**Kick-off: six-legged walking robot for the gait group**

Our gait research group needs a six-legged walking robot for its own experiments on indoor floors. Students will drive it, reprogram it and repair it. We build one this year. It must be cheap: the group pays from its consumables budget and will break parts.

What it has to do:
- Walk forwards and turn on the spot, always with at least three feet down, and step over 15 mm battens.
- Raise and lower its body by 20 mm with all six feet planted.
- Keep 50 mm free under everything but the legs' lower ends while it stands and walks.
- Report when each foot touches the floor, measure the distance to what is ahead, sense its own tilt, and send a live picture over Wi-Fi.
- Take commands from a wireless hand controller, and show its state on a display at the front.

Limits:
- As it stands, it fits the lab's storage bay: 600 x 600 mm and 200 mm high.
- Ready to walk, it weighs 3.5 kg at most.
- It uses the packs that the group owns: three-cell lithium-polymer, 11.1 V, 5.2 Ah, 140 x 47 x 30 mm, with an XT60 plug.
- It walks for 2.75 hours on a charge, at about 20 W on average.
- A flat pack is changed by hand, without tools.
- Programs are loaded by USB without opening the body.
- One press on the robot stops all motion. It stays stopped until someone restarts it, even with a computer plugged in.
- Dry rooms at 15 to 30 °C. No sealing is needed.

Our workshop has a lathe, a small mill, a laser cutter, a sheet bender, filament and resin printers for rigid plastics, and an electronics bench. Outside firms supply circuit boards, sheet metal, castings, mouldings and machined parts, and the usual catalogue houses supply the rest.

The designer's answer:

**What a foot has to carry**

Three feet at a time means a front and a rear foot on one side and the middle foot on the other. With the feet 86 mm out from their hips, the middle foot stands 186 mm from the centreline and the corner feet about 107 mm. The middle foot then takes 107 / (186 + 107) = 36.5 % of the weight. At the 3.5 kg limit that is 12.5 N, and every leg piece must bear it; coxa, tibia and foot still need their sums.

**How far out the feet may stand**

The hip-lift axis lies 39 mm outboard of the swing axis. At the ends of a 15 mm stride each way, the middle foot is 48 mm from it, so the joint sees 12.5 x 0.048 = 0.60 N m. A corner foot reaches 61 mm, but carries 9.4 N there, or 0.57 N m. The leg's own hanging weight takes off about 0.09 N m.

A wide stance, with the feet 129 mm out, looks steadier. On three feet it asks about 12.0 x 0.090 = 1.08 N m, so it is kept for standing on six. Before walking, the feet step in by pairs.

**Eighteen equal servos**

Two driven joints a leg would save six motors, but the body could not rise without dragging its feet. Each leg therefore gets swing, lift and knee.

Micro servos of about 0.2 N m are too weak, and bus servos with feedback cost too much for this budget. A standard-size metal-gear servo gives 1.0 N m at stall on 5.6 V. I count on half of that for lasting load. The lift joint needs 0.43 N m at 3 kg and 0.51 N m at 3.5 kg, so I plan for 3 kg.

**A second support for every joint**

At the hip, 12.5 N acts 87 mm from the swing axis and tilts the joint with 1.1 N m. Hung on the servo's short shaft alone, the leg would wobble. A fork therefore spans each servo, with one side on the servo's disc horn and the other on a 10 x 26 x 8 mm ball bearing behind the case. The two stand about 50 mm apart, so each takes 1.1 / 0.05 = 22 N.

Printed parts do not line up two axes by themselves. The bearing rides on a stub that floats by just under 0.6 mm each way until the link is closed. Its screw then clamps stub, wall, shim and inner ring together. The same horn carrier, stub and bearing serve all 18 joints.

**Leg links**

The hip-swing servo could ride in the coxa, but its lead would then flex and each leg would carry another 55 g. It stands fixed in the hull, and the coxa forks round it.

The femur is 80 mm between axes: two 5 mm plates joined by one bridge. At its window the horn plate has a section modulus of 320 mm³, so the full 1.0 N m gives 3 MPa; 12.5 N across it bends the window's rails with 6.5 MPa more. The bridge sits where neither the coxa nor the tibia's top can reach it.

The knee servo lies along the tibia, behind a vented shield. The shin bows down to the foot.

**Feeling the floor**

These servos report neither angle nor load, so each foot needs a switch. A bare microswitch would be crushed. An acetal plunger moves 1.5 mm, then its collar lands on the foot and carries the load. The switch trips at 0.8 mm of its 2.1 mm stroke, which leaves room for scatter in the prints. The tip is turned from TPU rod, since our printers take only rigid plastics.

**Hull, battery and electronics**

A pack dropped in from above would lie under the main boards. Instead it lies in a drawer that slides out at the tail behind two thumb screws. Its plug sits outside the door and is parted by hand first.

The hull is a tub with six servo cradles outside its walls. A foot pushes up 124 mm outside the middle wall, which presses the 38 mm high rim inward with 12.5 x 124 / 38 = 41 N. The electronics shelf is screwed to a post behind each hip and takes that push.

**Power and the stop**

All 18 servos at stall would ask 45 A. Six lift servos at stall ask 15 A, so a 20 A regulator is enough if the legs are woken one after another. The servo controller's terminal bears only 10 A, so a separate board carries the servo current and gives each leg a resettable fuse.

The stop button breaks the relay's latch. The relay's coil is fed only through its own contact or the start button, and diodes keep USB power away from it.

**Making one robot**

No mould pays for one set. Laser-cut plates would suit the femur, but servo seats, lead gates and curved covers would need many brackets. Printing puts them into 24 designs.

Most are PLA, which is stiff and prints true. The coxa's servo holders, the carriers behind the knee servos, the stubs and the electronics shelf are ABS, because they sit against warm parts. The hull also holds servos, but a tub of its size, with solid walls and posts, would warp in ABS more than the thin shelf does, so it is PLA. So is the shin, which meets only the far end of the knee servo. Bearing seats are bored to 25.92 mm after printing, and the plunger guides are drilled. The two circuit boards are bought to our drawing, and the foam pads under the battery are laser-cut.

**Leads that move**

Each leg has three flat servo leads and a switch pair. The switch pair runs up a channel between shield and servo, then joins the knee lead in a sleeve along the femur. All enter through notches in the hull's sides and are tied under the shelf. The knee's 300 mm lead goes on through a 100 mm extension.

**Assembly and repair**

1. Bore the seats, melt in the inserts and press in the bearings.
2. Centre each servo before its horn goes on.
3. Build each leg on the bench; tighten the stub screws last.
4. Fit nose, power modules and hip servos to the hull.
5. Lower each leg onto its hip, and close the fork from below.
6. Add the shelf and boards, then the top, then the battery.

To take a leg off, the top is lifted, the leg's leads are unplugged and their tie is cut; the other legs stay on. The top's leads have slack, so it can be lifted to unplug them.

**Check against the brief**

- Walking and turning: to be tested. The torque holds on paper up to about 3.4 kg, but the estimate is 3.3 kg and half of stall is a guess: a servo that overheats at 0.48 N m must give way to a stronger one.
- 15 mm battens: to be tested. The walking step lifts the foot 20 mm, or 18.5 mm with the plunger out, but only at its peak. Over a batten the feet therefore rise 25 mm first, then go across, and only then come down, which leaves 23 mm under the tips on the way across. They swing 20 mm outward as they rise: straight up, a corner knee would have to fold to 28°, and it stops at 35°. On a corner leg, outward is mostly toward the nose or tail, so a front foot goes 19 mm forward as it rises, and a rear foot 18 mm forward as it comes down. A front foot must therefore start about 25 mm short of the batten, and a rear foot land as far past it. Even steps don't place both sides' feet so: the program has to shorten steps before a batten.
- Body up and down 20 mm: met; to rise 20 mm from its stance, the lift joints turn 15° down of 70° and the knees open 11° of 80°. Sinking 20 mm below the stance would cost the 50 mm clearance.
- 50 mm clearance: met by the hard parts, with 56 mm under the coxae. The distance sensor's lead hangs in a loop about as low. Nothing holds it up yet: the nose needs a tie for it.
- Foot contact, distance, tilt, picture and display: fitted; to be tested. The robot carries the radio for a hand controller, which is bought separately.
- Storage bay: met, at 500 x 490 x 150 mm of 600 x 600 x 200 mm.
- 3.5 kg: planned at 3 kg, but the estimates add up to 3.3 kg. To be weighed.
- The group's pack: not shown. The tray leaves 0.6 mm in length and width, and soft packs vary by more: the group's must be measured and the tray sized to them.
- 2.75 hours: missed on paper; to be tested. 57.7 Wh / 20 W = 2.9 hours would empty the pack, and the usual 80 % of it gives 2.3 hours. The average must fall to 16.8 W, or the group be asked for a larger pack.
- Pack change by hand: met; plug, thumb screws and strap open without tools.
- USB without opening: met for the microcontroller and the servo controller, through a window in each side of the housing. Missed for the camera board, which has no window. Before release it must give way to one with a USB socket behind a third window, and with a diode in its 5 V lead so that a computer can't feed the relay. Which board takes the lens's ribbon, and how it sits under the roof with its socket toward a wall, has to be worked out.
- Stop that stays stopped: provided in the circuit; to be tested. The body sinks after the press, which the group has yet to accept.
- Dry rooms: no sealing is provided or needed. How warm the PLA gets beside the hip and knee servos in a 30 °C room is to be tested; it softens near 60 °C, and pieces that get so warm need another plastic.
- Cheap: not costed; the parts must be priced before release.

I accept these weak spots, all but the sinking and the stalled servo:
- There is almost no payload.
- The joints have no brakes, so the body sinks when power is cut, also after a press on stop. The group has yet to say whether it may; if not, the joints need brakes.
- While the first pair of feet steps in, the other four lift servos carry about 0.6 N m for half a second.
- One stalled servo may not trip its leg's fuse. The microcontroller has to notice the current and drop the relay. But students will rewrite its program, and a stalled servo makes 2.5 x 5.6 = 14 W of heat and can burn someone. Before release each servo therefore needs a cut-out of its own on the servo power board, tested to carry a step's load and to open at stall. Its rating has to be found by trial: a lift servo takes 1.5 A while the feet step in, and a stalled one starts at 2.5 A but takes less as its winding warms. The model still lacks these cut-outs, the tie for the distance sensor's lead, and the new camera board with its window and diode.
- It is slow: 60 mm in a 1.4 s cycle is 43 mm/s.

design.py (build123d, millimetres) builds the pieces and their assembly, and ends with product, the parts list, where each made piece names the folder of its shop programs. Its other words: bodies: what moves as one, the first standing still; joins: how the copies of a body hold; joints: a tree, each at 0 in the pose drawn; stops: copies that meet at the end of a range; cables: drawn only; order: each copy with the way it comes from, and how far; show: about six seconds of the product at work; yearly: how many are made in a year; spec: the ratings, loads, sizes and flows of such a product; drives: what moves each axis; balances: it walks, flies, swims or balances. Part 1 of 4:

FILE: design.py
"""A printed six-legged walker with 18 servos. The nose points to -y."""

import functools
import math

from build123d import *


# ---- Skeleton. In a leg, x runs outward, y away from the horn side, z up.
HIP_X, HIP_Y, MID_HIP_X = 76, 100, 100
MOUNT = {-1: -45, 0: 0, 1: 45}  # of the front, middle and rear hip servos, from square to the body
SPLAY = {-1: -70, 0: 0, 1: 67}  # of their legs as they stand
COXA, FEMUR, FEMUR_RISE = 39, 80, 30
LIFT_Z, COXA_TOP, FEMUR_FACE = 79, 123, -34
FOOT_X, FOOT_LEAN = 129, 17
KNEE_X = COXA + FEMUR * math.cos(math.radians(FEMUR_RISE))
KNEE_Z = LIFT_Z + FEMUR * math.sin(math.radians(FEMUR_RISE))
KNEE_TILT = FEMUR_RISE - 90  # the knee servo lies square to the femur
CORNER_SWING, MID_SWING = (-55, 25), (-40, 40)  # toward the nose or tail is positive
LIFT_RANGE, KNEE_RANGE = (-70, 50), (-35, 80)  # 40 down to 80 up, and 35 to 150 between the links

# ---- Fasteners and fits in printed pieces
M3_CLEAR, M3_HEAD_ROOM, M3_LENGTH, M3_SINK = 3.4, 6.2, 8, 6.8
INSERT_D, INSERT_LENGTH, INSERT_HOLE = 4, 4, 6
PILOT, PILOT_DEPTH, TAPPER_LENGTH = 2.4, 8.5, 9.5  # ST2.9
SMALL_PILOT, SMALL_CLEAR, SMALL_HEAD_ROOM, SMALL_LENGTH, LONG_LENGTH = 1.8, 2.5, 4.6, 6.5, 13  # ST2.2
FINE_D, FINE_PILOT, FINE_LENGTH = 1.7, 1.3, 6  # for the sensor's 2 mm holes
PLAY, EDGE, LEAD_IN, BRIDGING = 0.2, 1, 0.4, 0.4

# ---- Standard-size servo: origin on the shaft in the lugs' seat, x toward the far end, z toward the horn
SERVO_NEAR, SERVO_FAR, SERVO_W, SERVO_BELOW, SERVO_ABOVE = -10.2, 30.5, 19.7, -26.6, 10
LUG_OUT, LUG_T, LUG_HOLE = 6.7, 2.5, 4.2
LUG_HOLES = [(x, y) for x in (-14.1, 34.4) for y in (-5, 5)]
TURRET_D, TURRET_TOP, SPLINE_D, SPLINE_TOP, SHAFT_FOOT = 13, 12, 5.9, 16.3, 6
GROMMET_OUT, GROMMET_W, GROMMET_Z = 1.8, 4.6, -23.3
SERVO_CORE, LEAD_ROOT = 1.3, 4  # three cores of 22 AWG, 300 long, which leave the grommet straight
HORN_D, HORN_T, HORN_TOP, HORN_HUB_D, HORN_HUB_FOOT, HORN_CIRCLE = 20, 2.5, 17.3, 9, 12.5, 14  # 25-tooth disc horn
CENTRE_HEAD_ROOM, CENTRE_LENGTH = 6, 5  # the horn's own screw bears on metal

# ---- What all 18 joints share
HEAD_CIRCLE, HEAD_CORNER, HEAD_EYE, HEAD_BLEND = 34, 4.6, 8, 12
PLATE_T, CARRIER_T, HORN_RECESS, HEAD_SINK = 5, 5, 2, 2
CARRIER_FOOT = HORN_TOP - HORN_RECESS
CARRIER_TOP = CARRIER_FOOT + CARRIER_T
LINK_FACE = CARRIER_TOP + PLATE_T
POCKET_PLAY, POST_T, CRADLE_W, BACK_T = 0.3, 6.7, 20, 3
POST_NEAR, POST_FAR = SERVO_NEAR - POCKET_PLAY, SERVO_FAR + POCKET_PLAY
CRADLE_NEAR, CRADLE_FAR = POST_NEAR - POST_T, POST_FAR + POST_T
BACK_IN = SERVO_BELOW - PLAY
BACK_OUT = BACK_IN - BACK_T
LEAD_SLOT, LEAD_GATE = 4.2, (GROMMET_W / 2 + POCKET_PLAY, GROMMET_Z + GROMMET_W / 2 + POCKET_PLAY)  # the lead's ways through the near post: from the top, or from the side
BEARING_BORE, BEARING_D, BEARING_W, INNER_RING_D = 10, 26, 8, 15.1  # 6000-2Z
SEAT_D, SEAT_LIP_D, SEAT_LIP, BOSS_D = 25.92, 22, 1.6, 32  # the seat is bored after printing
# The stub floats in its wall until the bearing has set it on the servo's axis; its screw then clamps flange, wall, shim and inner ring together
STUB_FLANGE, STUB_D, STUB_HOLE, STUB_FLOAT = (19, 15, 1.4), 9.85, 11, 0.6
STUB_SHORT = 0.7  # between its end and the washer
SHIM_D, SHIM_T = 14, 0.5  # DIN 988, on the inner ring only
BEARING_IN = BACK_OUT - SHIM_T
BEARING_OUT = BEARING_IN - BEARING_W
WASHER_D, WASHER_BORE, WASHER_T = 12, 4.3, 1  # ISO 7093 M4
LUG_Y = FEMUR_FACE + LINK_FACE  # the lugs' seat of the lift and knee servos
HIP_LUG_Z = COXA_TOP - LINK_FACE

# ---- Coxa: origin on the swing axis, level with the lift axis
ARM_W, COXA_END, COXA_CHAMFER, ARM_STEP_X = 22, 57, (7.5, 6), 23
COXA_WALL_IN = COXA + CRADLE_W / 2 + PLAY
COXA_SCREW_X, ARM_EDGE = 52.8, 1
TONGUE = (4.6, 12, 2)
LOWER_ARM_T, LOWER_LIP, LOWER_SINK, LOWER_CHAMFER = 5.5, (3, 4), 3, 4.5
HIP_SEAT_MOUTH = HIP_LUG_Z + BEARING_IN - LIFT_Z

# ---- Femur: origin on the lift axis in the plate's outer face, x toward the knee, z inward
BEAM_W, WINDOW_LENGTH, WINDOW_W, WINDOW_R = 22, 35, 13, 2
BRIDGE_X, BRIDGE_T, BRIDGE_CHAMFER, BRIDGE_SCREW_Y, BRIDGE_ARCH = 50.75, 7.5, 2, 5.5, 3
SPIGOT_W, SPIGOT_H, SPIGOT_SINK = 18, 1.4, 1.2  # the spigot's top is the seat
REAR_WINDOWS = [(20, 44.5), (56.5, 61.5)]  # to each side of the bridge
REAR_BOSS_H = BEARING_W + SEAT_LIP
FEMUR_TIE_AT, FEMUR_TIE_LOOP = (28, (BEAM_W + WINDOW_W) / 4), ((BEAM_W - WINDOW_W) / 2, 2.5)  # round the rail over the long window, with the leads on its outer face
REAR_FACE = LUG_Y - BEARING_OUT + SEAT_LIP
BRIDGE_END = REAR_FACE - PLATE_T - FEMUR_FACE + SPIGOT_SINK - SPIGOT_H

# ---- Tibia: origin on the knee axis, as it stands
SHIELD_FACE, SHIELD_TOP, SHIELD_HALF, SHIELD_SKIN, SHIELD_EDGE = 15, -20, 12, 2.4, 1.5
SHIELD_INSIDE, SHIELD_LIP = CRADLE_W / 2 + PLAY, 6
SHIELD_WAIST = (19, 33)  # along the servo, where the shield narrows
BOW_START, BOW_R = 25, 120
SKIRT_DEPTH, SKIRT_START = 8, 39
SKIRT_SLOTS, SKIRT_SLOT, SKIRT_SLOT_DEPTH = (20, 14, 8), (6, 2), 4.5
VENTS, VENT_FIRST, VENT_PITCH, VENT_LENGTH, VENT_W, VENT_Y = 5, -7.5, 7.5, 14, 4, 1.5
SHIELD_SCREWS, SHIELD_PILOT_DEPTH = [(-15, 12.4), (15, 12.4)], 7.5
DOVETAIL_AT, DOVETAIL = 7.5, (4, 6, 2)
# The foot switch's pair is tied to an eye on the shin, and runs up a channel between shield and servo, where the femur's bridge can't reach it
CHANNEL_Y, CHANNEL_DEPTH, CHANNEL_MOUTH = (5.5, 8.6), 1.4, 26  # its floor, and where it opens to the side
TIE_EYE_AT, TIE_EYE, TIE_EYE_BAR, SHIN_TIE_LOOP = (8.2, 7), (7, 3, 3.2), 1.6, (3, 1.2)  # depth and angle on the bow; length, width and height
CARRIER_TAIL, CARRIER_SCREWS = 4, [(34.2, -6.3), (34.2, 0.3)]
SHIN_ROOT, SHIN_WAIST = (39.5, -1), (137.5, 70)
ANKLE_Z, TONGUE_Z, TONGUE_END_Z, TONGUE_HALF = 53.5, 50, 42, 5
TENON_X, TENON_Z, FINGER_X, FINGER_W = 6.2, 44.5, 7.3, 3.2  # from the foot's tip

# ---- Foot: origin on the floor under the tip. Rows: height, inner side, outer side, half width
FOOT_ROWS = [(ANKLE_Z, 4, 20.5, 12), (44, 1, 20.8, 12), (35, 0, 18, 11), (10, -3.8, 6.8, 5.2)]
FOOT_SCREWS = [(8.8, 48.5), (15, 48.5)]
FOOT_SINK, FOOT_WINDOW_D, FOOT_WINDOW_W, FOOT_WIRE_D = 1.5, 6, 31, 3.2
FOOT_THROAT = 5  # the finger's pocket opens into the window over this width, so that no thin floor stands between them
FOOT_GROOVES, FOOT_GROOVE = (32.5, 35.5, 38.5), (9, 1, 0.3)
TIP_R, TIP_BORE, TIP_FLOOR, PEG_END = 5.5, 5.6, -2, -1.5
PEG_D, PEG_NOSE_D, BARB_D, BARB = 5.8, 4.8, 6.8, (1, 1.5)  # the barb's land, from and to
# Acetal in a drilled guide (friction 0.2) that stands more upright than the foot: at the gait's steepest 40 degrees half of the foot's load reaches the switch
PLUNGER_LEAN, GUIDE_D, STEM_D, WAIST_D, PLUNGER_TOP, PLUNGER_TRAVEL = 10, 6, 5.85, 3, 26.8, 1.5  # along the plunger from the tip's centre
COLLAR_D, COLLAR_TOP, CATCH_AT, CATCH_FACE, CATCH_D = 10, 7.5, 21.5, -4.2, 2.2
WAIST = (CATCH_AT - CATCH_D / 2 - LEAD_IN, CATCH_AT + CATCH_D / 2 + PLUNGER_TRAVEL)
# A long-stroke microswitch trips at 0.8 of its 2.1 stroke, so the plunger's 1.5 leaves 0.6 or more each way for the prints' scatter
SWITCH_SIZE, SWITCH_BUTTON, SWITCH_PROUD, SWITCH_PINS = (5.3, 13.3, 6.5), (1.7, 1.7, 4), 1.2, 4.4
SWITCH_FOOT, SWITCH_SPARE = PLUNGER_TOP + SWITCH_PROUD, 0.6  # the stroke that is left with the foot down
SWITCH_TOP = SWITCH_FOOT + SWITCH_SIZE[2]
GUIDE_DEPTH = SWITCH_FOOT + LEAD_IN - COLLAR_TOP

# ---- Hull and deck: origins in the middle of their undersides. One quarter of each outline; the rear mirrors the front
BELLY_Z = HIP_LUG_Z + BACK_OUT
HULL_END, HULL_SIDE, HULL_NECK, HULL_H, WALL = 106, 62, 42, 38, 2.5
HULL_OUTLINE = [(33, HULL_END), (HULL_NECK, 97), (HULL_NECK, 80), (HULL_SIDE, 60)]
DECK_Z, DECK_H, DECK_LIP = BELLY_Z + HULL_H, 10, 4
DECK_OUTLINE = [(33, HULL_END), (39.5, 99.5), (39.5, 73.5), (55, 58)]
HIP_RIB, HIP_POST_END = (2, 4), 39.5
COLUMNS, COLUMN_D, COLUMN_WEB, COLUMN_SPIGOT = [(x, y) for x in (-47, 47) for y in (-54, 54)], 10.5, 4.5, (7, 1)
COLUMN_SOCKET, COLUMN_CLEAR = 7.8, 3.6  # wide, since the columns stand far apart
LEAD_NOTCH, LEAD_NOTCHES = (12, 17), (-41, 22, 41)  # in the sides, for the front, middle and rear legs
SENSOR_PORT_Y, SENSOR_PORT = -90, (8, 12)  # its opening in the floor passes either plug of the sensor's lead (10.2 x 2.5, 7.5 x 3.4)
DECK_OPENINGS = [(-1, 64, 176), (0, 74, 100), (-88, 52, 14)]  # middle, width and length, for the boards and their leads
DECK_SLOT_AT, DECK_SLOT = (-54.5, -36), (24, 3.5)
DECK_HOLES, DECK_HOLE_D = [(45, -20), (45, -41)], 3
DECK_WAIST, DECK_GROOVES = (56, 14, 24), (20, 42)  # at the middle hips: its x, and its half length there and at the rim; grooves across the rear shoulders

# ---- Dorsal housing, front panel and screen frame: origins on the deck
HOUSING_Z = DECK_Z + DECK_H
HOUSING_W, HOUSING_L, HOUSING_H, HOUSING_WALL, HOUSING_CHAMFER = 79, 196, 34, 2, 4
GROOVE_X, GROOVE_W, GROOVE_DEPTH = 18, 3, 0.8
HOUSING_SCREWS, HOUSING_BOSS_D = [(x, y) for x in (-35.5, 35.5) for y in (-70, 70)], 7
SMALL_BUTTON, LARGE_BUTTON, BUTTON_NECK, BUTTON_NUT_T = (7, 9.5, 10), (12, 14, 14), 6, 2  # thread, body, and the nut's flats
BUTTONS = {"Page button": ((30, 25), SMALL_BUTTON), "Stop button": ((15.5, 25), SMALL_BUTTON), "Start button": ((26, 10), LARGE_BUTTON)}
USB_WINDOW, USB_CORNER = (14, 10), 2  # one in each side, for the plugs of the two processors
HOUSING_VENTS, HOUSING_VENT, HOUSING_VENT_AT = (6, 4.6), (2.4, 7), (-14, 26.5)  # count and pitch; the regulator's warm air leaves here
GAUGE_AT, GAUGE_BOARD, GAUGE_FACE, GAUGE_STAND, GAUGE_GUIDE = (-14, 10), (43.5, 20), (31, 19, 7), 5, 1.6
PANEL_T, PANEL_SCREWS, PANEL_BLOCK = 2.5, [(-33.5, -92), (33.5, -92)], (7, 10)
CAMERA_AT, LENS_D, LENS_LENGTH, CAMERA_BASE = (-21, 18), 9.5, 6, (11, 11, 2)
CAMERA_SCREWS, CAMERA_BLOCK_W = [(-6.7, 3.5), (6.7, -3.5)], 19  # their heads clamp the sensor's edges
PANEL_RECESS_AT, PANEL_RECESS = (-20, 16), (26, 25, 0.6)
SCREEN_AT, FRAME_SIZE, FRAME_R, FRAME_POCKET = (16, 22.5), (40, 43, 12), 4.5, (36.4, 37, 4)
SCREEN_BOARD, SCREEN_HOLES, SCREEN_GLASS = (35.5, 33.5, 1.2), (30.4, 28.5), (34.5, 21, 1.6)  # 1.3 inch OLED
SCREEN_SCREWS = [(s * SCREEN_HOLES[0] / 2, -s * SCREEN_HOLES[1] / 2) for s in (-1, 1)]
SCREEN_PLUG_AT, SCREEN_PLUG, SCREEN_SLOT = (0, -14.75), (10.2, 2.6, 16.5), (12.2, 5.6)  # its header lies at the board's edge, 14.25 to 15.25 from the middle
SCREEN_BACK, SCREEN_STAND, SCREEN_RELIEF = (24, 26, 1), (5.6, 7), 2  # the parts and folded flex on its back; it rests on its four corners only
FRAME_SCREWS = [(-9, 0), (9, 0)]

# ---- Nose: origin on the hull's front, level with the eyes. Rows: distance forward, and half the section from the top down
EYE_Z, EYE_PITCH, EYE_D, EYE_FACE, EYE_LENGTH = 91, 26, 16, 27, 12
NOSE_ROWS = [(0, [(14.5, 22), (22, 14.5), (30, 6), (30, -16), (23, -22)]),
             (9, [(14.5, 20), (22, 14.5), (31, 6.5), (31, -15), (23, -22)]),
             (31, [(14.5, 16), (19.5, 12.5), (24.5, 8.5), (24.5, -14), (21.5, -17.5)])]
NOSE_WALL, NOSE_RECESS = 1.8, [(14, 13.5), (22.5, 7.5), (22.5, -13), (20.5, -15)]
NOSE_SCREWS, NOSE_BLOCK = [(-26.5, -4), (26.5, -4)], (22.8, 29, 9, 8)  # the inserts' blocks: inner and outer side, width, height
NOSE_LOUVRES, NOSE_LOUVRE = (1, -4, -9), (18, 2, 0.6)  # their heights; length, width and depth
SENSOR_BOARD, SENSOR_SCREWS = (45, 20, 1.6), [(-20.3, -7.8), (20.3, -7.8)]  # HC-SR04
SENSOR_PLUG_AT, SENSOR_PLUG = (-10.5, -5.4), (10.2, 14, 2.5)  # on its right-angle header, down through the nose's floor

# ---- Battery tray: origin under the middle of the pack
BATTERY, BATTERY_Y = (47, 140, 30), -2
TRAY_Z, TRAY_T, TRAY_W, TRAY_WALL_H, TRAY_END, TRAY_NOSE, PAD_T = BELLY_Z + BACK_T, 1.6, 54, 12, 2, 3, 1
STRAP_W, STRAP_T, STRAP_SINK, STRAP_GABLE = 20, 1.4, 1.6, 6.5  # the strap lies sunk in the tray's sides
PAD_SIZE, PAD_R, PAD_Y = (44, 50), 3, 40
DOORWAY_W, JAMB, RAIL, RAIL_FLARE = 56, (9, 8.5), (2, 3), 14  # a jamb's width and depth; a rail's width and height
DOOR_W, DOOR_H, DOOR_SCREWS, DOOR_NOTCH_X, DOOR_NOTCH = DOORWAY_W + 2 * JAMB[0], 37, [(s * (DOORWAY_W + JAMB[0]) / 2, 12) for s in (-1, 1)], -14, (7, 12)
THUMB_SCREW = (6, 5, 12, 2.5)  # DIN 464 M3: collar and head
PLUG_SIZE, PLUG_PITCH, PLUG_CRADLE_H, PLUG_STOP = (24, 8, 16), 7.2, 12, 2  # a mated XT60 pair, on edge in a cradle outside the door
PLUG_Y = HULL_END + WALL + POCKET_PLAY + PLUG_SIZE[1] / 2
SUPPLY_TIE_Y, SUPPLY_Z, SUPPLY_LOOP, SUPPLY_NOTCH = 92, 98.5, (5, 2.5), (3.2, 11)  # the robot's own lead is tied to the hull where it leaves

# ---- Electronics. Modules: middle, board size, screw holes
BOARD_T, BOARD_R, BOARD_HOLE, STAND_H, STAND_D = 1.6, 2, 2.7, 4, 5.5
SHELF_T, SHELF_W, SHELF_ENDS, SHELF_OUTLINE = 2.4, 73, (-90, 78), [(38, 78), (58, 58)]
SHELF_SLOT_X, SHELF_SLOT = 36.5, (9, 96)  # the leads come up through these
SHELF_POSTS, SHELF_POST_D, SHELF_WEB = {-1: (43, -67), 0: (50, 0), 1: (43, 67)}, 7, 3  # one behind each hip
SHELF_SCREWS = [(hand * x, y) for x, y in SHELF_POSTS.values() for hand in (-1, 1)]
COUPLING, BUNDLE = (24, 10.4, 4), 4.2  # the socket of a knee servo's extension; the leg's other leads lie on it
TIE_X, TIE_BAND, TIE_LOOP = 52, (2.5, 1), (COUPLING[1], COUPLING[2] + BUNDLE)  # all are tied under the shelf
TIES = [(hand * TIE_X, y) for y in LEAD_NOTCHES for hand in (-1, 1)]
CORNERS = [(-1, -1), (1, -1), (1, 1), (-1, 1)]
SHELF_MODULES = {
    "Control board": ((0, -56), (62, 64), [(27.5 * x, 28.5 * y) for x, y in CORNERS]),
    "Servo controller": ((0, 0), (62, 42), [(28.3 * x, 18.3 * y) for x, y in CORNERS]),
    "Servo regulator": ((0, 49), (60, 53), [(26.5 * x, 23.5 * y) for x, y in CORNERS]),
}
FLOOR_MODULES = {
    "Converter 5 V": ((-43, -26), (21, 43), [(-7.5, -15), (7.5, 15)]),
    "Converter 3.3 V": ((-43, 26), (21, 43), [(-7.5, -15), (7.5, 15)]),
    "Power monitor": ((44, -33), (22, 26), [(-8, -10), (8, -10)]),
    "Relay module": ((44, 23), (26, 34), [(-10.5, -14), (10.5, 14)]),
    "Precharge resistor": ((38, -6), (16.5, 15.5), [(-6.2, 5.6), (6.2, -5.6)]),
}
STAND_HEIGHTS = {**dict.fromkeys([*FLOOR_MODULES, *SHELF_MODULES], STAND_H), "Servo controller": 8, "Servo regulator": 7}  # the one's USB socket stands clear of the deck, the other's wires clear of the top plug
# Screw terminals take their wires from the side, and all face the tail: the y of their face, and the x of each pole
TERMINAL, TERMINAL_MOUTH, TERMINAL_Z = (5, 8, 10), (3.4, 5, 4.6), 4  # of one pole
POLES = {"Servo regulator": (25.5, {"out plus": -12.5, "out minus": -7.5, "in minus": 7.5, "in plus": 12.5}),
         "Relay module": (16.5, {"common": -5, "open": 0, "closed": 5}), "Power monitor": (12, {"out": -2.5, "in": 2.5})}
RESISTOR_BODY, RESISTOR_LENGTH = (8, 15.5, 6.6), 28
SHELF_TAIL, TOP_PLUG_AT, TOP_PLUG, TOP_PLUG_PITCH, NEST = (48, 89), (0, 83), (25, 7, 8), 3, (1.6, 3, 1.2)  # the nest's wall, and the heights of its sides and ends
CAMERA_BOARD_AT, CAMERA_BOARD, CAMERA_RAIL = (-17, -75, 27.4), (27, 40.5), (1.6, 1.2, 2.5)  # under the housing's roof, headers down; the rails' wall, lip and hook
CAMERA_ROWS, CAMERA_PINS, CAMERA_HEADER_Y, CAMERA_MODULE = 22.86, 8, 6.9, (18, 25.5, 0.8)  # ESP32-CAM
FUSE_AT, FUSE_SIZE, FUSE_TAB = (34, 85), (9, 14, 11), -10
HEADER_PITCH, HEADER_H, HEADER_BASE, HEADER_PIN = 2.54, 8.5, 2.5, 0.64
SERVO_ROW_Y, SWITCH_ROW_Y, PLUG_H, CONTROLLER_USB = 15.5, -15.5, 16.5, (-27, -2, (7.5, 9, 3.2))  # on the servo controller
SIGNAL_ROW_Y, GROUND_ROW_Y, SPACER_H = SERVO_ROW_Y + HEADER_PITCH, SERVO_ROW_Y - HEADER_PITCH, HEADER_BASE + HEADER_H
SPACER_D, SPACER_FLATS, SPACER_STUD, SPACER_PILOT, SPACER_SCREW = 2.5, 4.5, 6, 2.1, 5
POWER_BOARD, POWER_BAY = (64, 44), (49, -11.5)  # on spacers over the servo controller; the width and end of its bay for the switches' plugs
LEG_HEADER_X, LEG_HEADER_Y, LEG_HEADER_BEND = 5.4, {-1: -6.5, 0: 2.5, 1: 11.5}, 6.5  # the signal pins of the front, middle and rear legs
FEED_Y, FEED_HOLE = {"plus": 0.4, "minus": 7.6}, 3  # where the regulator's wires are soldered in
MCU_AT, MCU_SIZE, MCU_ROWS, MCU_PINS, MCU_USB = (-1, -3), (52, 28.5), 25.4, 15, (23, 0, (6, 8, 3))  # on the control board
IMU_AT, IMU_SIZE, IMU_ROW, IMU_PINS = (-13.5, 22), (21, 16), -6.5, 8
RADIO_AT, RADIO_SIZE, RADIO_ROW = (14, 20), (29, 15.3), (-11.7, 1.8)
SOCKET_H, SOCKET_PINS_Y, SOCKET_PITCH = 6, 0.55, {"EH": 2.5, "PH": 2, "ZH": 1.5}  # JST, upright
# Middle, series and poles. Each pin-out has a plug of its own, and the supply a series of its own; only screen and monitor, which are wired alike, can change places
SOCKETS = {"sensor": (-17, -28, "ZH", 4), "camera": (-6.5, -28, "PH", 2), "screen": (4.5, -28, "PH", 4), "monitor": (17, -28, "PH", 4),
           "power": (-22.5, -21.5, "EH", 4), "relay": (-10, -21.5, "PH", 3), "buttons": (8, -21.5, "PH", 5), "link": (22, -21.5, "PH", 6)}


# ---------------------------------------------------------------- helpers
ON_BASE = (Align.CENTER, Align.CENTER, Align.MIN)
UP, DOWN, BACK, FRONT, RIGHT, LEFT = (0, 0, 1), (0, 0, -1), (0, 1, 0), (0, -1, 0), (1, 0, 0), (-1, 0, 0)


def polar(length, angle):
    return Vector(length, 0).rotate(Axis.Z, angle)


def block(xs, ys, zs, mode=Mode.ADD):
    """A box between limits."""
    with Locations([(min(xs), min(ys), min(zs))]):
        Box(*(max(v) - min(v) for v in (xs, ys, zs)), align=Align.MIN, mode=mode)


def pads(points, size, mode=Mode.ADD):
    """Boxes that stand on the points."""
    with Locations(list(points)):
        Box(*size, align=ON_BASE, mode=mode)


def bosses(points, d, height, way=UP, mode=Mode.ADD):
    with Locations([Plane(tuple(p), z_dir=way).location for p in points]):
        Cylinder(d / 2, height, align=ON_BASE, mode=mode)


def drill(points, d, depth, way=DOWN):
    bosses(points, d, depth, way, Mode.SUBTRACT)


def lead_in(points, d, way=DOWN, size=LEAD_IN):
    """Chamfers the mouths of holes."""
    with Locations([Plane(tuple(p), z_dir=way).location for p in points]):
        Cone(d / 2 + size, d / 2, size, align=ON_BASE, mode=Mode.SUBTRACT)


def counterbore(points, depth, way, d=M3_HEAD_ROOM, hole=M3_CLEAR):
    """A seat for an M3 head that opens toward the printer's bed: a slot and a square carry its roof."""
    for p in points:
        with BuildSketch(Plane(tuple(p), z_dir=way)) as slot:
            Circle(d / 2)
            Rectangle(d + 1, hole, mode=Mode.INTERSECT)
        extrude(slot.sketch, depth + BRIDGING, mode=Mode.SUBTRACT)
    drill(points, d, depth, way)
    pads([Plane(tuple(p), z_dir=way).location for p in points], (hole, hole, depth + 2 * BRIDGING), Mode.SUBTRACT)


def level(points, z):
    return [(*tuple(p)[:2], z) for p in points]


def upright(points, y):
    return [(tuple(p)[0], y, tuple(p)[1]) for p in points]


def about(centre, points):
    return [(centre[0] + x, centre[1] + y) for x, y in points]


def span(middle, width):
    return middle - width / 2, middle + width / 2


def height(z):
    return Plane.XY.offset(z)


def side(y):
    """The plane of a side view at y; it faces the horn side."""
    return Plane.XZ.offset(-y)


def both_sides(half):
    return [*half, *[(-x, y) for x, y in reversed(half)]][::-1]


def four_quarters(quarter):
    return both_sides([*quarter, *[(x, -y) for x, y in reversed(quarter)]])


def left_hand(right):
    with BuildPart() as left:
        add(mirror(right, about=Plane.XZ, mode=Mode.PRIVATE))
    return left.part


def head_screws(x=0, toward=0):
    """The three screws of a link's head at x; the first lies in the direction toward."""
    return [Vector(x, 0) + polar(HEAD_CIRCLE / 2, toward + 120 * k) for k in range(3)]


HORN_SCREWS = [polar(HORN_CIRCLE / 2, 45 + 90 * k) for k in range(4)]
LIFT_SEAT = Plane((COXA, LUG_Y, 0), x_dir=UP, z_dir=FRONT)
KNEE_SEAT = side(LUG_Y).rotated((0, -KNEE_TILT, 0))
PLUNGER_AXIS = Plane((0, 0, TIP_R)).rotated((0, PLUNGER_LEAN, 0))
FOOT_ORIGIN = Vector(FOOT_X - KNEE_X, 0, -KNEE_Z)  # seen from the knee


def hip_seat(x, y, mount):
    return Plane((x, y, HIP_LUG_Z), x_dir=-polar(1, mount), z_dir=UP)


# name, hand (1 right, -1 left), end (-1 front, 0 middle, 1 rear)
LEGS = [(f"{row} {name}", hand, end) for name, hand in (("right", 1), ("left", -1)) for row, end in (("front", -1), ("middle", 0), ("rear", 1))]


def hip_of(hand, end, angles):
    """A hip's x and y, and the heading of its servo (MOUNT) or leg (SPLAY)."""
    return hand * (HIP_X if end else MID_HIP_X), end * HIP_Y, 90 - hand * (90 - angles[end])


def along_servo(down, out):
    """A point of the tibia's side view, down along the knee servo and out toward the shield."""
    return Vector(down, out).rotate(Axis.Z, KNEE_TILT)


def on_femur(along, across, y):
    """A point of the standing leg, from the lift axis along the femur and up across it."""
    return upright([Vector(COXA, LIFT_Z) + Vector(along, across).rotate(Axis.Z, FEMUR_RISE)], y)[0]


BOW_CENTRE = along_servo(BOW_START, SHIELD_FACE - BOW_R)


def on_bow(depth, angle):
    return BOW_CENTRE + polar(BOW_R - depth, angle)


# ---------------------------------------------------------------- shapes that several pieces share
@functools.cache
def head_outline():
    """The three-cornered head: each side is an arc about the opposite screw."""
    with BuildSketch() as head:
        for k, screw in enumerate(head_screws()):
            with Locations(screw):
                Circle(HEAD_CIRCLE * math.sin(math.radians(60)) + HEAD_CORNER, mode=Mode.INTERSECT if k else Mode.ADD)
        fillet(head.vertices().sort_by_distance((0, 0, 0))[-3:], HEAD_CORNER)
    return head.sketch


def necks(sketch, width, end=None):
    """The inside corners where a beam of that width leaves its heads."""
    return [v for v in sketch.vertices() if abs(abs(v.Y) - width / 2) < 1e-6 and (end is None or v.X < end - 1)]


@functools.cache
def servo_room(open_side=0):
    """What a holder leaves free: the case, the pilots of the lug screws, the lead's way and the stub's seat.
    The servo comes in with its lead from that side, through a gate under the near post; with 0 it is lowered, and the post is slit right through."""
    with BuildPart() as room:
        block((POST_NEAR, POST_FAR), span(0, CRADLE_W + 2 * PLAY), (BACK_IN, SERVO_ABOVE))
        if open_side:
            (back, top), mouth = LEAD_GATE, CRADLE_W / 2
            with BuildSketch(Plane.YZ.offset(CRADLE_NEAR)):
                Polygon(*[(open_side * y, z) for y, z in ((-back, BACK_IN), (mouth, BACK_IN), (mouth, top + back + mouth), (-back, top))][::open_side], align=None)
            extrude(amount=POST_T)
        else:
            block((POST_NEAR - GROMMET_OUT, POST_NEAR), span(0, GROMMET_W + 2 * POCKET_PLAY), (BACK_IN, 0))
            block((CRADLE_NEAR, POST_NEAR), span(0, LEAD_SLOT), (BACK_IN, 0))
        bosses(level(LUG_HOLES, 0), PILOT, PILOT_DEPTH, DOWN)
        with BuildSketch(Plane.XY.offset(BACK_IN)):
            RectangleRounded(STUB_FLANGE[0] + 2 * STUB_FLOAT, STUB_FLANGE[1] + 2 * STUB_FLOAT, 2)
        extrude(amount=-STUB_FLANGE[2])
        bosses([(0, 0, BACK_IN)], STUB_HOLE, BACK_T, DOWN)
    return room.part


def bearing_seat(mouth):
    """Cuts the seat of a 6000 bearing down from the mouth, with a lip for its outer ring."""
    drill([mouth], SEAT_D, BEARING_W)
    drill([mouth], SEAT_LIP_D, 2 * BEARING_W)
    lead_in([mouth], SEAT_D)


@functools.cache
def bow_outline(depth):
    """All of the tibia's side view that lies deeper than depth under the shield's face."""
    top, start, end = along_servo(SHIELD_TOP, SHIELD_FACE - depth), on_bow(depth, FEMUR_RISE), on_bow(depth, -10)
    with BuildSketch() as outline:
        with BuildLine():
            Polyline(end, BOW_CENTRE, along_servo(SHIELD_TOP, SHIELD_FACE - BOW_R), top, start)
            ThreePointArc(start, on_bow(depth, 10), end)
        make_face()
    return outline.sketch


def dovetail(play):
    """The rib under the shield that slides into the tibia frame."""
    neck, foot, depth = DOVETAIL
    with BuildSketch() as rib:
        with Locations(Location(on_bow(SHIELD_SKIN, DOVETAIL_AT), DOVETAIL_AT)):
            Polygon((1, -neck / 2 - play), (1, neck / 2 + play), (0, neck / 2 + play), (-depth - play, foot / 2 + play), (-depth - play, -foot / 2 - play), (0, -neck / 2 - play), align=None)
    return rib.sketch


def skirt_slots():
    with BuildSketch() as slots:
        with Locations([Location(on_bow(SKIRT_SLOT_DEPTH, a), a + 90) for a in SKIRT_SLOTS]):
            SlotOverall(*SKIRT_SLOT)
    return slots.sketch


# ---------------------------------------------------------------- joint pieces
def make_horn_carrier():
    """Carries the horn under a link's head; z = 0 is the face toward the servo."""
    with BuildPart() as carrier:
        extrude(head_outline(), CARRIER_T)
        drill([(0, 0, 0)], HORN_D + PLAY, HORN_RECESS, UP)
        lead_in([(0, 0, 0)], HORN_D + PLAY, UP)
        drill([(0, 0, CARRIER_T)], CENTRE_HEAD_ROOM, CARRIER_T)
        drill(level(HORN_SCREWS, CARRIER_T), M3_CLEAR, CARRIER_T)
        lead_in(level(HORN_SCREWS, CARRIER_T), M3_CLEAR, size=(M3_SINK - M3_CLEAR) / 2)
        drill(level(head_screws(), CARRIER_T), INSERT_D, CARRIER_T)
    return carrier.part


def make_bearing_stub():
    """Lies behind the servo, keyed by its flange, and carries the bearing's inner ring. It ends short of the washer, so that the screw squeezes."""
    length = BACK_IN - BEARING_OUT - STUB_SHORT
    with BuildPart() as stub:
        with BuildSketch():
            RectangleRounded(*STUB_FLANGE[:2], 2)
        extrude(amount=STUB_FLANGE[2])
        bosses([(0, 0, 0)], STUB_D, length)
        chamfer(stub.edges().sort_by(Axis.Z)[-1], LEAD_IN)
        drill([(0, 0, 0)], PILOT, length, UP)
    return stub.part


# ---------------------------------------------------------------- coxa
def make_coxa_holder_right():
    """Holds the lift servo upright between the two arms."""
    inner, back = COXA - CRADLE_W / 2, LUG_Y - BACK_OUT
    with BuildPart() as holder:
        with BuildSketch(Plane.XY.offset(CRADLE_NEAR)) as plan:
            Polygon((inner, LUG_Y), (COXA_WALL_IN, LUG_Y), (COXA_WALL_IN, -ARM_W / 2), (COXA_END, -ARM_W / 2), (COXA_END, ARM_W / 2), (COXA_WALL_IN, back), (inner, back), align=None)
            chamfer(plan.vertices().group_by(Axis.X)[-1].sort_by(Axis.Y)[0], EDGE)
        extrude(amount=CRADLE_FAR - CRADLE_NEAR)
        chamfer(holder.faces().sort_by(Axis.Z)[-1].edges().sort_by(Axis.Y)[-1], POST_T - 2 * EDGE)
        add(LIFT_SEAT.location * servo_room(1), mode=Mode.SUBTRACT)
        pads([(COXA, 0, CRADLE_FAR - TONGUE[2] - PLAY)], [v + PLAY for v in TONGUE], Mode.SUBTRACT)
        drill([(COXA_SCREW_X, 0, CRADLE_FAR)], INSERT_D, INSERT_HOLE + 1)
        drill([(COXA_SCREW_X, 0, CRADLE_NEAR), (COXA, 0, CRADLE_NEAR)], INSERT_D, POST_T, UP)
    return holder.part


def make_coxa_holder_left():
    return left_hand(make_coxa_holder_right())


def make_coxa_upper_arm():
    top = COXA_TOP - LIFT_Z
    with BuildPart() as arm:
        with BuildSketch(Plane.XY.offset(top)) as plan:
            add(head_outline())
            Rectangle(COXA_END, ARM_W, align=(Align.MIN, Align.CENTER))
            fillet(necks(plan, ARM_W, COXA_END), HEAD_BLEND)
        extrude(amount=-PLATE_T)
        chamfer(arm.edges().group_by(Axis.Z)[-1], ARM_EDGE)
        block((ARM_STEP_X, COXA_END), span(0, ARM_W), (CRADLE_FAR, top - PLATE_T))
        with BuildSketch(Plane.XZ):
            Polygon((COXA_END - COXA_CHAMFER[0], top), (COXA_END, top - COXA_CHAMFER[1]), (COXA_END, top), align=None)
        extrude(amount=ARM_W, both=True, mode=Mode.SUBTRACT)
        pads([(COXA, 0, CRADLE_FAR - TONGUE[2])], TONGUE)
        chamfer(arm.edges().group_by(Axis.Z)[0], LEAD_IN)
        drill([(0, 0, top)], HEAD_EYE, PLATE_T)
        drill(level([*head_screws(), (COXA_SCREW_X, 0)], top), M3_CLEAR, top - CRADLE_FAR)
        counterbore(level(head_screws(), top), HEAD_SINK, DOWN)
        counterbore([(COXA_SCREW_X, 0, top)], top - CRADLE_FAR - HEAD_SINK, DOWN)
    return arm.part


def make_coxa_lower_arm():
    """Closes the fork under the hip servo."""
    under, inner = CRADLE_NEAR - LOWER_ARM_T, COXA - CRADLE_W / 2 - PLAY / 2
    with BuildPart() as arm:
        with BuildSketch(Plane.XY.offset(under)) as plan:
            Circle(BOSS_D / 2)
            Rectangle(COXA_END, ARM_W, align=(Align.MIN, Align.CENTER))
            fillet(necks(plan, ARM_W, COXA_END), HEAD_BLEND)
        extrude(amount=LOWER_ARM_T)
        chamfer(arm.edges().group_by(Axis.Z)[0].sort_by(Axis.X)[-1], LOWER_CHAMFER)
        bosses([(0, 0, CRADLE_NEAR)], BOSS_D, HIP_SEAT_MOUTH - CRADLE_NEAR)
        block((inner - LOWER_LIP[0], inner), span(0, ARM_W), (CRADLE_NEAR, CRADLE_NEAR + LOWER_LIP[1]))
        bearing_seat((0, 0, HIP_SEAT_MOUTH))
        screws = [(COXA, 0, under), (COXA_SCREW_X, 0, under)]
        drill(screws, M3_CLEAR, LOWER_ARM_T, UP)
        counterbore(screws, LOWER_SINK, UP)
    return arm.part


# ---------------------------------------------------------------- femur
FEMUR_SCREWS = [*head_screws(), *head_screws(FEMUR, 180)]
BRIDGE_SCREWS = [(BRIDGE_X, -BRIDGE_SCREW_Y), (BRIDGE_X, BRIDGE_SCREW_Y)]


def make_femur_horn_plate():
    """The driven plate, with the bridge that reaches across to the bearing plate."""
    with BuildPart() as plate:
        with BuildSketch() as plan:
            with Locations(Location(), Location((FEMUR, 0), 180)):
                add(head_outline())
            Rectangle(FEMUR, BEAM_W, align=(Align.MIN, Align.CENTER))
            fillet(necks(plan, BEAM_W), HEAD_BLEND)
        extrude(amount=PLATE_T)
        chamfer(plate.edges().group_by(Axis.Z)[0], EDGE / 2)
        with BuildSketch():
            with Locations((FEMUR / 2, 0)):
                RectangleRounded(WINDOW_LENGTH, WINDOW_W, WINDOW_R)
        extrude(amount=PLATE_T, mode=Mode.SUBTRACT)
        with BuildSketch(Plane.XY.offset(PLATE_T)) as section:
            with Locations((BRIDGE_X, 0)):
                Rectangle(BRIDGE_T, BEAM_W)
            chamfer(section.vertices(), BRIDGE_CHAMFER)
        extrude(amount=BRIDGE_END - PLATE_T)
        with BuildSketch(Plane.YZ):  # the bridge's foot is arched over the window
            Polygon(*both_sides([(WINDOW_W / 2 - BRIDGE_ARCH, PLATE_T + BRIDGE_ARCH), (WINDOW_W / 2, PLATE_T)]), align=None)
        extrude(amount=FEMUR, mode=Mode.SUBTRACT)
        pads([(BRIDGE_X, 0, BRIDGE_END)], (BRIDGE_T, SPIGOT_W, SPIGOT_H))
        chamfer(plate.edges().group_by(Axis.Z)[-1], LEAD_IN)
        drill(level(BRIDGE_SCREWS, BRIDGE_END + SPIGOT_H), INSERT_D, INSERT_HOLE)
        drill([(0, 0, 0), (FEMUR, 0, 0)], HEAD_EYE, PLATE_T, UP)
        drill(FEMUR_SCREWS, M3_CLEAR, PLATE_T, UP)
        counterbore(FEMUR_SCREWS, HEAD_SINK, UP)
    return plate.part


def make_femur_bearing_plate():
    axes = [(0, 0), (FEMUR, 0)]
    with BuildPart() as plate:
        with BuildSketch() as plan:
            with Locations(axes):
                Circle(BOSS_D / 2)
            Rectangle(FEMUR, BEAM_W, align=(Align.MIN, Align.CENTER))
            fillet(necks(plan, BEAM_W), HEAD_BLEND)
            for start, end in REAR_WINDOWS:
                with Locations(((start + end) / 2, 0)):
                    RectangleRounded(end - start, WINDOW_W, WINDOW_R, mode=Mode.SUBTRACT)
        extrude(amount=PLATE_T)
        chamfer(plate.faces().sort_by(Axis.Z)[0].outer_wire().edges(), EDGE / 2)
        bosses(level(axes, PLATE_T), BOSS_D, REAR_BOSS_H - PLATE_T)
        for mouth in level(axes, REAR_BOSS_H):
            bearing_seat(mouth)
        pads([(BRIDGE_X, 0, PLATE_T - SPIGOT_SINK)], (BRIDGE_T + 2 * PLAY, SPIGOT_W + 2 * PLAY, PLATE_T), Mode.SUBTRACT)
        drill(level(BRIDGE_SCREWS, 0), M3_CLEAR, PLATE_T, UP)
    return plate.part


# ---------------------------------------------------------------- tibia
EYE_SEAT = Plane(upright([on_bow(*TIE_EYE_AT)], SHIELD_HALF)[0], x_dir=upright([polar(1, TIE_EYE_AT[1] + 90)], 0)[0], z_dir=BACK)  # x up the shin


def make_tibia_frame_right():
    """The shin: the knee servo's far post, the bowed beam and the tenon for the foot."""
    ankle, foot = ANKLE_Z - KNEE_Z, Vector(FOOT_ORIGIN.X, FOOT_ORIGIN.Z)
    heel, waist = foot + Vector(FOOT_ROWS[0][1], ANKLE_Z), Vector(SHIN_WAIST[0] - KNEE_X, SHIN_WAIST[1] - KNEE_Z)
    root, half = along_servo(*SHIN_ROOT), CRADLE_W / 2
    with BuildPart() as frame:
        with BuildSketch(side(LUG_Y)):
            with BuildLine():
                Polyline(root, along_servo(CRADLE_FAR, -half), along_servo(POST_FAR, -half), along_servo(POST_FAR, half), along_servo(SKIRT_START, half), along_servo(SKIRT_START, SHIELD_FACE), (BOW_R, ankle), heel)
                ThreePointArc(heel, waist, root)
            make_face()
            add(bow_outline(SHIELD_SKIN + PLAY / 2), mode=Mode.INTERSECT)
            add(dovetail(PLAY / 2), mode=Mode.SUBTRACT)
        extrude(amount=LUG_Y - SHIELD_HALF)
        with BuildSketch(side(LUG_Y)):
            with Locations(foot + Vector(FINGER_X, 0)):  # a finger that holds the switch down
                Rectangle(FINGER_W, ANKLE_Z, align=Align.MIN)
            with Locations(Location(foot + Vector(0, TIP_R), -PLUNGER_LEAN)):
                Rectangle(2 * ANKLE_Z, 2 * SWITCH_TOP + PLAY, mode=Mode.SUBTRACT)
            with Locations(foot + Vector(TENON_X, TENON_Z)):
                Rectangle(CRADLE_W, ANKLE_Z - TENON_Z, align=Align.MIN)
            add(bow_outline(SHIELD_SKIN + PLAY / 2), mode=Mode.INTERSECT)
        extrude(amount=2 * LUG_Y)
        with BuildSketch(KNEE_SEAT):
            with Locations((POST_FAR, -half)):
                Rectangle(POST_T, half + CARRIER_TAIL, align=Align.MIN)
        extrude(amount=BACK_IN)
        fillet(frame.edges().filter_by(Axis.Y).group_by(Axis.X)[0], EDGE)
        fillet(frame.edges().filter_by(Axis.Y).group_by(Axis.Z)[-1], EDGE)
        fillet(frame.edges().filter_by(Axis.Y).group_by(Axis.Z)[0], EDGE)
        fillet(frame.edges().filter_by(Axis.Y).sort_by_distance((heel.X, 0, heel.Y))[0], EDGE / 2)
        extrude(side(SHIELD_HALF) * skirt_slots(), EDGE, mode=Mode.SUBTRACT)
        pads([EYE_SEAT.location], TIE_EYE)
        pads([EYE_SEAT.location], (TIE_BAND[0] + 3 * PLAY, TIE_EYE[1], TIE_EYE[2] - TIE_EYE_BAR), Mode.SUBTRACT)
        drill([KNEE_SEAT.from_local_coords(p) for p in level(LUG_HOLES[2:], 0)], PILOT, PILOT_DEPTH, BACK)
        drill([KNEE_SEAT.from_local_coords(p) for p in level(CARRIER_SCREWS, BACK_IN)], PILOT, PILOT_DEPTH, FRONT)
        drill([FOOT_ORIGIN + Vector(p) for p in upright(FOOT_SCREWS, LUG_Y)], SMALL_PILOT, LONG_LENGTH, BACK)
    return frame.part


def make_tibia_frame_left():
    return left_hand(make_tibia_frame_right())


def make_knee_carrier_right():
    """The wall behind the knee servo, with its near post, in the servo's own frame."""
    half, out = CRADLE_W / 2, SHIELD_FACE - EDGE / 2
    with BuildPart() as carrier:
        with BuildSketch(Plane.XY.offset(BACK_IN)) as plan:
            Polygon((CRADLE_NEAR, -half), (CRADLE_FAR, -half), (CRADLE_FAR, CARRIER_TAIL), (POST_FAR, CARRIER_TAIL), (SHIELD_WAIST[0], out), (SHIELD_TOP + EDGE, out), (SHIELD_TOP + EDGE, half), (CRADLE_NEAR, half), align=None)
            fillet(plan.vertices().group_by(Axis.Y)[-1], 2)
        extrude(amount=-BACK_T)
        block((CRADLE_NEAR, POST_NEAR), (-half, half), (BACK_IN, 0))
        add(servo_room(-1), mode=Mode.SUBTRACT)
        drill(level(CARRIER_SCREWS, BACK_IN), M3_CLEAR, BACK_T)
        drill(level(SHIELD_SCREWS, BACK_IN), SMALL_CLEAR, BACK_T)
    return carrier.part


def make_knee_carrier_left():
    return left_hand(make_knee_carrier_right())


def tongue_outline(play):
    """The shield's lower end, seen from outside (y, z), with the floor at z = 0."""
    with BuildSketch() as outline:
        Polygon(*both_sides([(SHIELD_HALF + 1, ANKLE_Z), (SHIELD_HALF + 1, TONGUE_Z + 1 - play), (TONGUE_HALF, TONGUE_END_Z - play)]), align=None)
    return outline.sketch

def make_tibia_shield_right():
    wide, ankle = LUG_Y - BACK_IN, ANKLE_Z - KNEE_Z
    face = Plane(KNEE_SEAT.from_local_coords((0, SHIELD_FACE, LUG_Y)), x_dir=KNEE_SEAT.x_dir, z_dir=KNEE_SEAT.y_dir)  # x down the servo, y as the leg's
    end = BOW_START + BOW_R
    with BuildPart() as shield:
        extrude(side(-SHIELD_HALF) * bow_outline(0), -SHIELD_HALF - wide)
        with BuildSketch(face):
            Polygon((SHIELD_WAIST[0], wide), (SHIELD_WAIST[1], SHIELD_HALF), (end, SHIELD_HALF), (end, wide), align=None)
        extrude(amount=2 * BOW_R, both=True, mode=Mode.SUBTRACT)
        fillet(shield.edges().filter_by(Axis.Y).sort_by(Axis.Z)[-1], 2 * SHIELD_EDGE)
        chamfer(shield.faces().sort_by(Axis.Y)[0].edges(), SHIELD_EDGE)
        with BuildSketch(KNEE_SEAT):  # room for the servo and its posts, under a lip
            Polygon((SHIELD_TOP, -2 * BOW_R), (SKIRT_START + PLAY, -2 * BOW_R), (SKIRT_START + PLAY, CRADLE_W / 2 + PLAY), (CRADLE_NEAR - PLAY, SHIELD_INSIDE), (CRADLE_NEAR - PLAY, SHIELD_FACE - SHIELD_LIP), (SHIELD_TOP, SHIELD_FACE - SHIELD_LIP), align=None)
        extrude(amount=2 * wide, both=True, mode=Mode.SUBTRACT)
        for depth, y, below in ((SKIRT_DEPTH, -SHIELD_HALF, None), (SHIELD_SKIN, LUG_Y, None), (SHIELD_SKIN, -SHIELD_HALF, ankle + PLAY)):
            with BuildSketch(side(y)):  # hollow behind the skirt, the skin and the tongue
                add(bow_outline(depth))
                with Locations(Location(along_servo(SKIRT_START - PLAY, 0), KNEE_TILT) if below is None else Location((0, below), -90)):
                    Rectangle(BOW_R, 4 * BOW_R, align=(Align.MIN, Align.CENTER), mode=Mode.INTERSECT)
                add(dovetail(0), mode=Mode.SUBTRACT)
            extrude(amount=-2 * wide, mode=Mode.SUBTRACT)
        with BuildSketch(Plane((0, 0, -KNEE_Z), x_dir=BACK, z_dir=(1, 0, 0))):
            Rectangle(4 * wide, ANKLE_Z, align=(Align.CENTER, Align.MIN))
            add(tongue_outline(0), mode=Mode.SUBTRACT)
        extrude(amount=BOW_R, both=True, mode=Mode.SUBTRACT)
        fillet(shield.edges().filter_by(Axis.Y).group_by(Axis.X)[0], EDGE)
        with BuildSketch(face):
            with Locations([(VENT_FIRST + k * VENT_PITCH, VENT_Y) for k in range(VENTS)]):
                SlotOverall(VENT_LENGTH, VENT_W, rotation=90)
        extrude(amount=-SHIELD_LIP, mode=Mode.SUBTRACT)
        extrude(side(LUG_Y) * skirt_slots(), SHIELD_HALF, mode=Mode.SUBTRACT)
        (near, far), floor, lip = CHANNEL_Y, SHIELD_INSIDE + CHANNEL_DEPTH, SHIELD_FACE - SHIELD_LIP
        with BuildSketch(Plane(KNEE_SEAT.from_local_coords((SHIELD_TOP, 0, LUG_Y)), x_dir=KNEE_SEAT.y_dir, z_dir=-KNEE_SEAT.x_dir)) as channel:  # one side slopes, for the printer
            Polygon((lip - EDGE, near), (floor, near), (floor, far), (lip - EDGE, far + floor - lip + EDGE), align=None)
        extrude(channel.sketch, SHIELD_TOP - CHANNEL_MOUTH, mode=Mode.SUBTRACT)
        with BuildSketch(face.offset(floor - SHIELD_FACE)):
            with Locations((CHANNEL_MOUTH, near)):
                Rectangle(SKIRT_START + PLAY - CHANNEL_MOUTH, wide, align=Align.MIN)
        extrude(amount=-SHIELD_LIP, mode=Mode.SUBTRACT)
        drill([KNEE_SEAT.from_local_coords(p) for p in level(SHIELD_SCREWS, BACK_IN)], SMALL_PILOT, SHIELD_PILOT_DEPTH, FRONT)
    return shield.part


def make_tibia_shield_left():
    return left_hand(make_tibia_shield_right())


# ---------------------------------------------------------------- foot
CATCH = PLUNGER_AXIS.from_local_coords((GUIDE_D / 2, CATCH_FACE, CATCH_AT))  # the screw that passes beside the plunger's waist and keeps it in
GUIDE_MOUTH = PLUNGER_AXIS.from_local_coords((0, 0, COLLAR_TOP))
TERMINALS = PLUNGER_AXIS.from_local_coords((0, 0, SWITCH_TOP + 2))


def make_foot_right():
    """Sits on the shin's tenon; holds the switch and guides the plunger."""
    knee, window = Location((-FOOT_ORIGIN.X, KNEE_Z)), PLUNGER_AXIS.from_local_coords((0, 0, FOOT_WINDOW_W))
    pocket = (TENON_X - PLAY / 2, FINGER_X + FINGER_W + EDGE)
    with BuildPart() as foot:
        for z, inner, outer, half in FOOT_ROWS:
            with BuildSketch(Plane.XY.offset(z)) as row:
                with Locations(((inner + outer) / 2, 0)):
                    Rectangle(outer - inner, 2 * half)
                chamfer(row.vertices(), SHIELD_EDGE)
        loft(ruled=True)
        split(bisect_by=PLUNGER_AXIS.offset(COLLAR_TOP))
        with BuildPart(mode=Mode.SUBTRACT):  # the bed of the shield's tongue
            extrude(Plane.YZ * tongue_outline(PLAY), 2 * CRADLE_W)
            extrude(side(CRADLE_W) * (knee * bow_outline(SHIELD_SKIN + PLAY / 2)), 2 * CRADLE_W, mode=Mode.SUBTRACT)
        block((TENON_X - PLAY / 2, FOOT_ROWS[0][2] - EDGE), span(0, -2 * LUG_Y + PLAY), (TENON_Z - PLAY, ANKLE_Z), Mode.SUBTRACT)
        block(pocket, span(0, -2 * LUG_Y + PLAY), (TERMINALS.Z - 3 * EDGE, ANKLE_Z), Mode.SUBTRACT)
        pads([PLUNGER_AXIS.offset(SWITCH_FOOT).location], (*[v + 2 * PLAY for v in SWITCH_SIZE[:2]], ANKLE_Z), Mode.SUBTRACT)
        drill([GUIDE_MOUTH], GUIDE_D, GUIDE_DEPTH, PLUNGER_AXIS.z_dir)
        lead_in([GUIDE_MOUTH], GUIDE_D, PLUNGER_AXIS.z_dir)
        drill([window], FOOT_WINDOW_D, CRADLE_W, PLUNGER_AXIS.x_dir)
        block(pocket, span(0, FOOT_THROAT), (window.Z, TERMINALS.Z), Mode.SUBTRACT)
        drill([TERMINALS - Vector(EDGE, 0, 0)], FOOT_WIRE_D, CRADLE_W, BACK)
        drill(upright(FOOT_SCREWS, -SHIELD_HALF), SMALL_CLEAR, SHIELD_HALF, BACK)
        drill([*upright(FOOT_SCREWS, FOOT_SINK - SHIELD_HALF), CATCH], SMALL_HEAD_ROOM, SHIELD_HALF, FRONT)
        drill([CATCH], SMALL_CLEAR, PLAY - 2 * CATCH_FACE, BACK)  # its thread bites only beyond the guide
        drill([CATCH], SMALL_PILOT, 2 * SHIELD_HALF, BACK)
        for z in FOOT_GROOVES:
            (z1, _, _, half1), (z0, _, _, half0) = next(pair for pair in zip(FOOT_ROWS, FOOT_ROWS[1:]) if pair[1][0] <= z)
            half = half0 + (half1 - half0) * (z - z0) / (z1 - z0)
            x = (z - TIP_R) * math.tan(math.radians(FOOT_LEAN))
            pads([(x, s * half, z - FOOT_GROOVE[1] / 2) for s in (-1, 1)], (FOOT_GROOVE[0], 2 * FOOT_GROOVE[2], FOOT_GROOVE[1]), Mode.SUBTRACT)
    return foot.part


def make_foot_left():
    return left_hand(make_foot_right())


def make_plunger():
    """Origin in the tip's centre. Its collar bears on the foot, so that the switch carries no load."""
    with BuildPart() as plunger:
        with BuildSketch(Plane.XZ):
            peg = [(PEG_NOSE_D, PEG_END), (BARB_D, BARB[0]), (BARB_D, BARB[1]), (PEG_D, BARB[1]), (PEG_D, TIP_R)]
            stem = [(STEM_D, COLLAR_TOP), (STEM_D, WAIST[0]), (WAIST_D, WAIST[0]), (WAIST_D, WAIST[1]), (STEM_D, WAIST[1]), (STEM_D, PLUNGER_TOP)]
            Polygon((0, PEG_END), *[(d / 2, z) for d, z in (*peg, (COLLAR_D, TIP_R), (COLLAR_D, COLLAR_TOP), *stem)], (0, PLUNGER_TOP), align=None)
        revolve(axis=Axis.Z)
        chamfer(plunger.edges().sort_by(Axis.Z)[-1], LEAD_IN)
    return plunger.part


def make_foot_tip():
    with BuildPart() as tip:
        with BuildSketch(Plane.XZ):
            with BuildLine():
                Polyline((TIP_R, 0), (TIP_R, TIP_R), (0, TIP_R), (0, -TIP_R))
                RadiusArc((0, -TIP_R), (TIP_R, 0), -TIP_R)
            make_face()
        revolve(axis=Axis.Z)
        drill([(0, 0, TIP_R)], TIP_BORE, TIP_R - TIP_FLOOR)
    return tip.part


# ---------------------------------------------------------------- body
def stands(modules):
    return [p for middle, _, holes in modules.values() for p in about(middle, holes)]


def usb_socket(name, at, socket, above):
    """The y and z of the middle of a USB socket that stands above a module of the shelf."""
    _, y, size = socket
    return MODULES[name].origin.Y + at + y, MODULES[name].origin.Z + BOARD_T + above + size[2] / 2


FUSE_SCREW = (FUSE_AT[0], FUSE_AT[1] + FUSE_TAB)
MODULES = {name: Plane((*middle, z + STAND_HEIGHTS[name])) for modules, z in ((FLOOR_MODULES, TRAY_Z), (SHELF_MODULES, DECK_Z + SHELF_T)) for name, (middle, _, _) in modules.items()}
USB_SOCKETS = {1: usb_socket("Control board", MCU_AT[1], MCU_USB, SPACER_H + BOARD_T), -1: usb_socket("Servo controller", 0, CONTROLLER_USB, 0)}
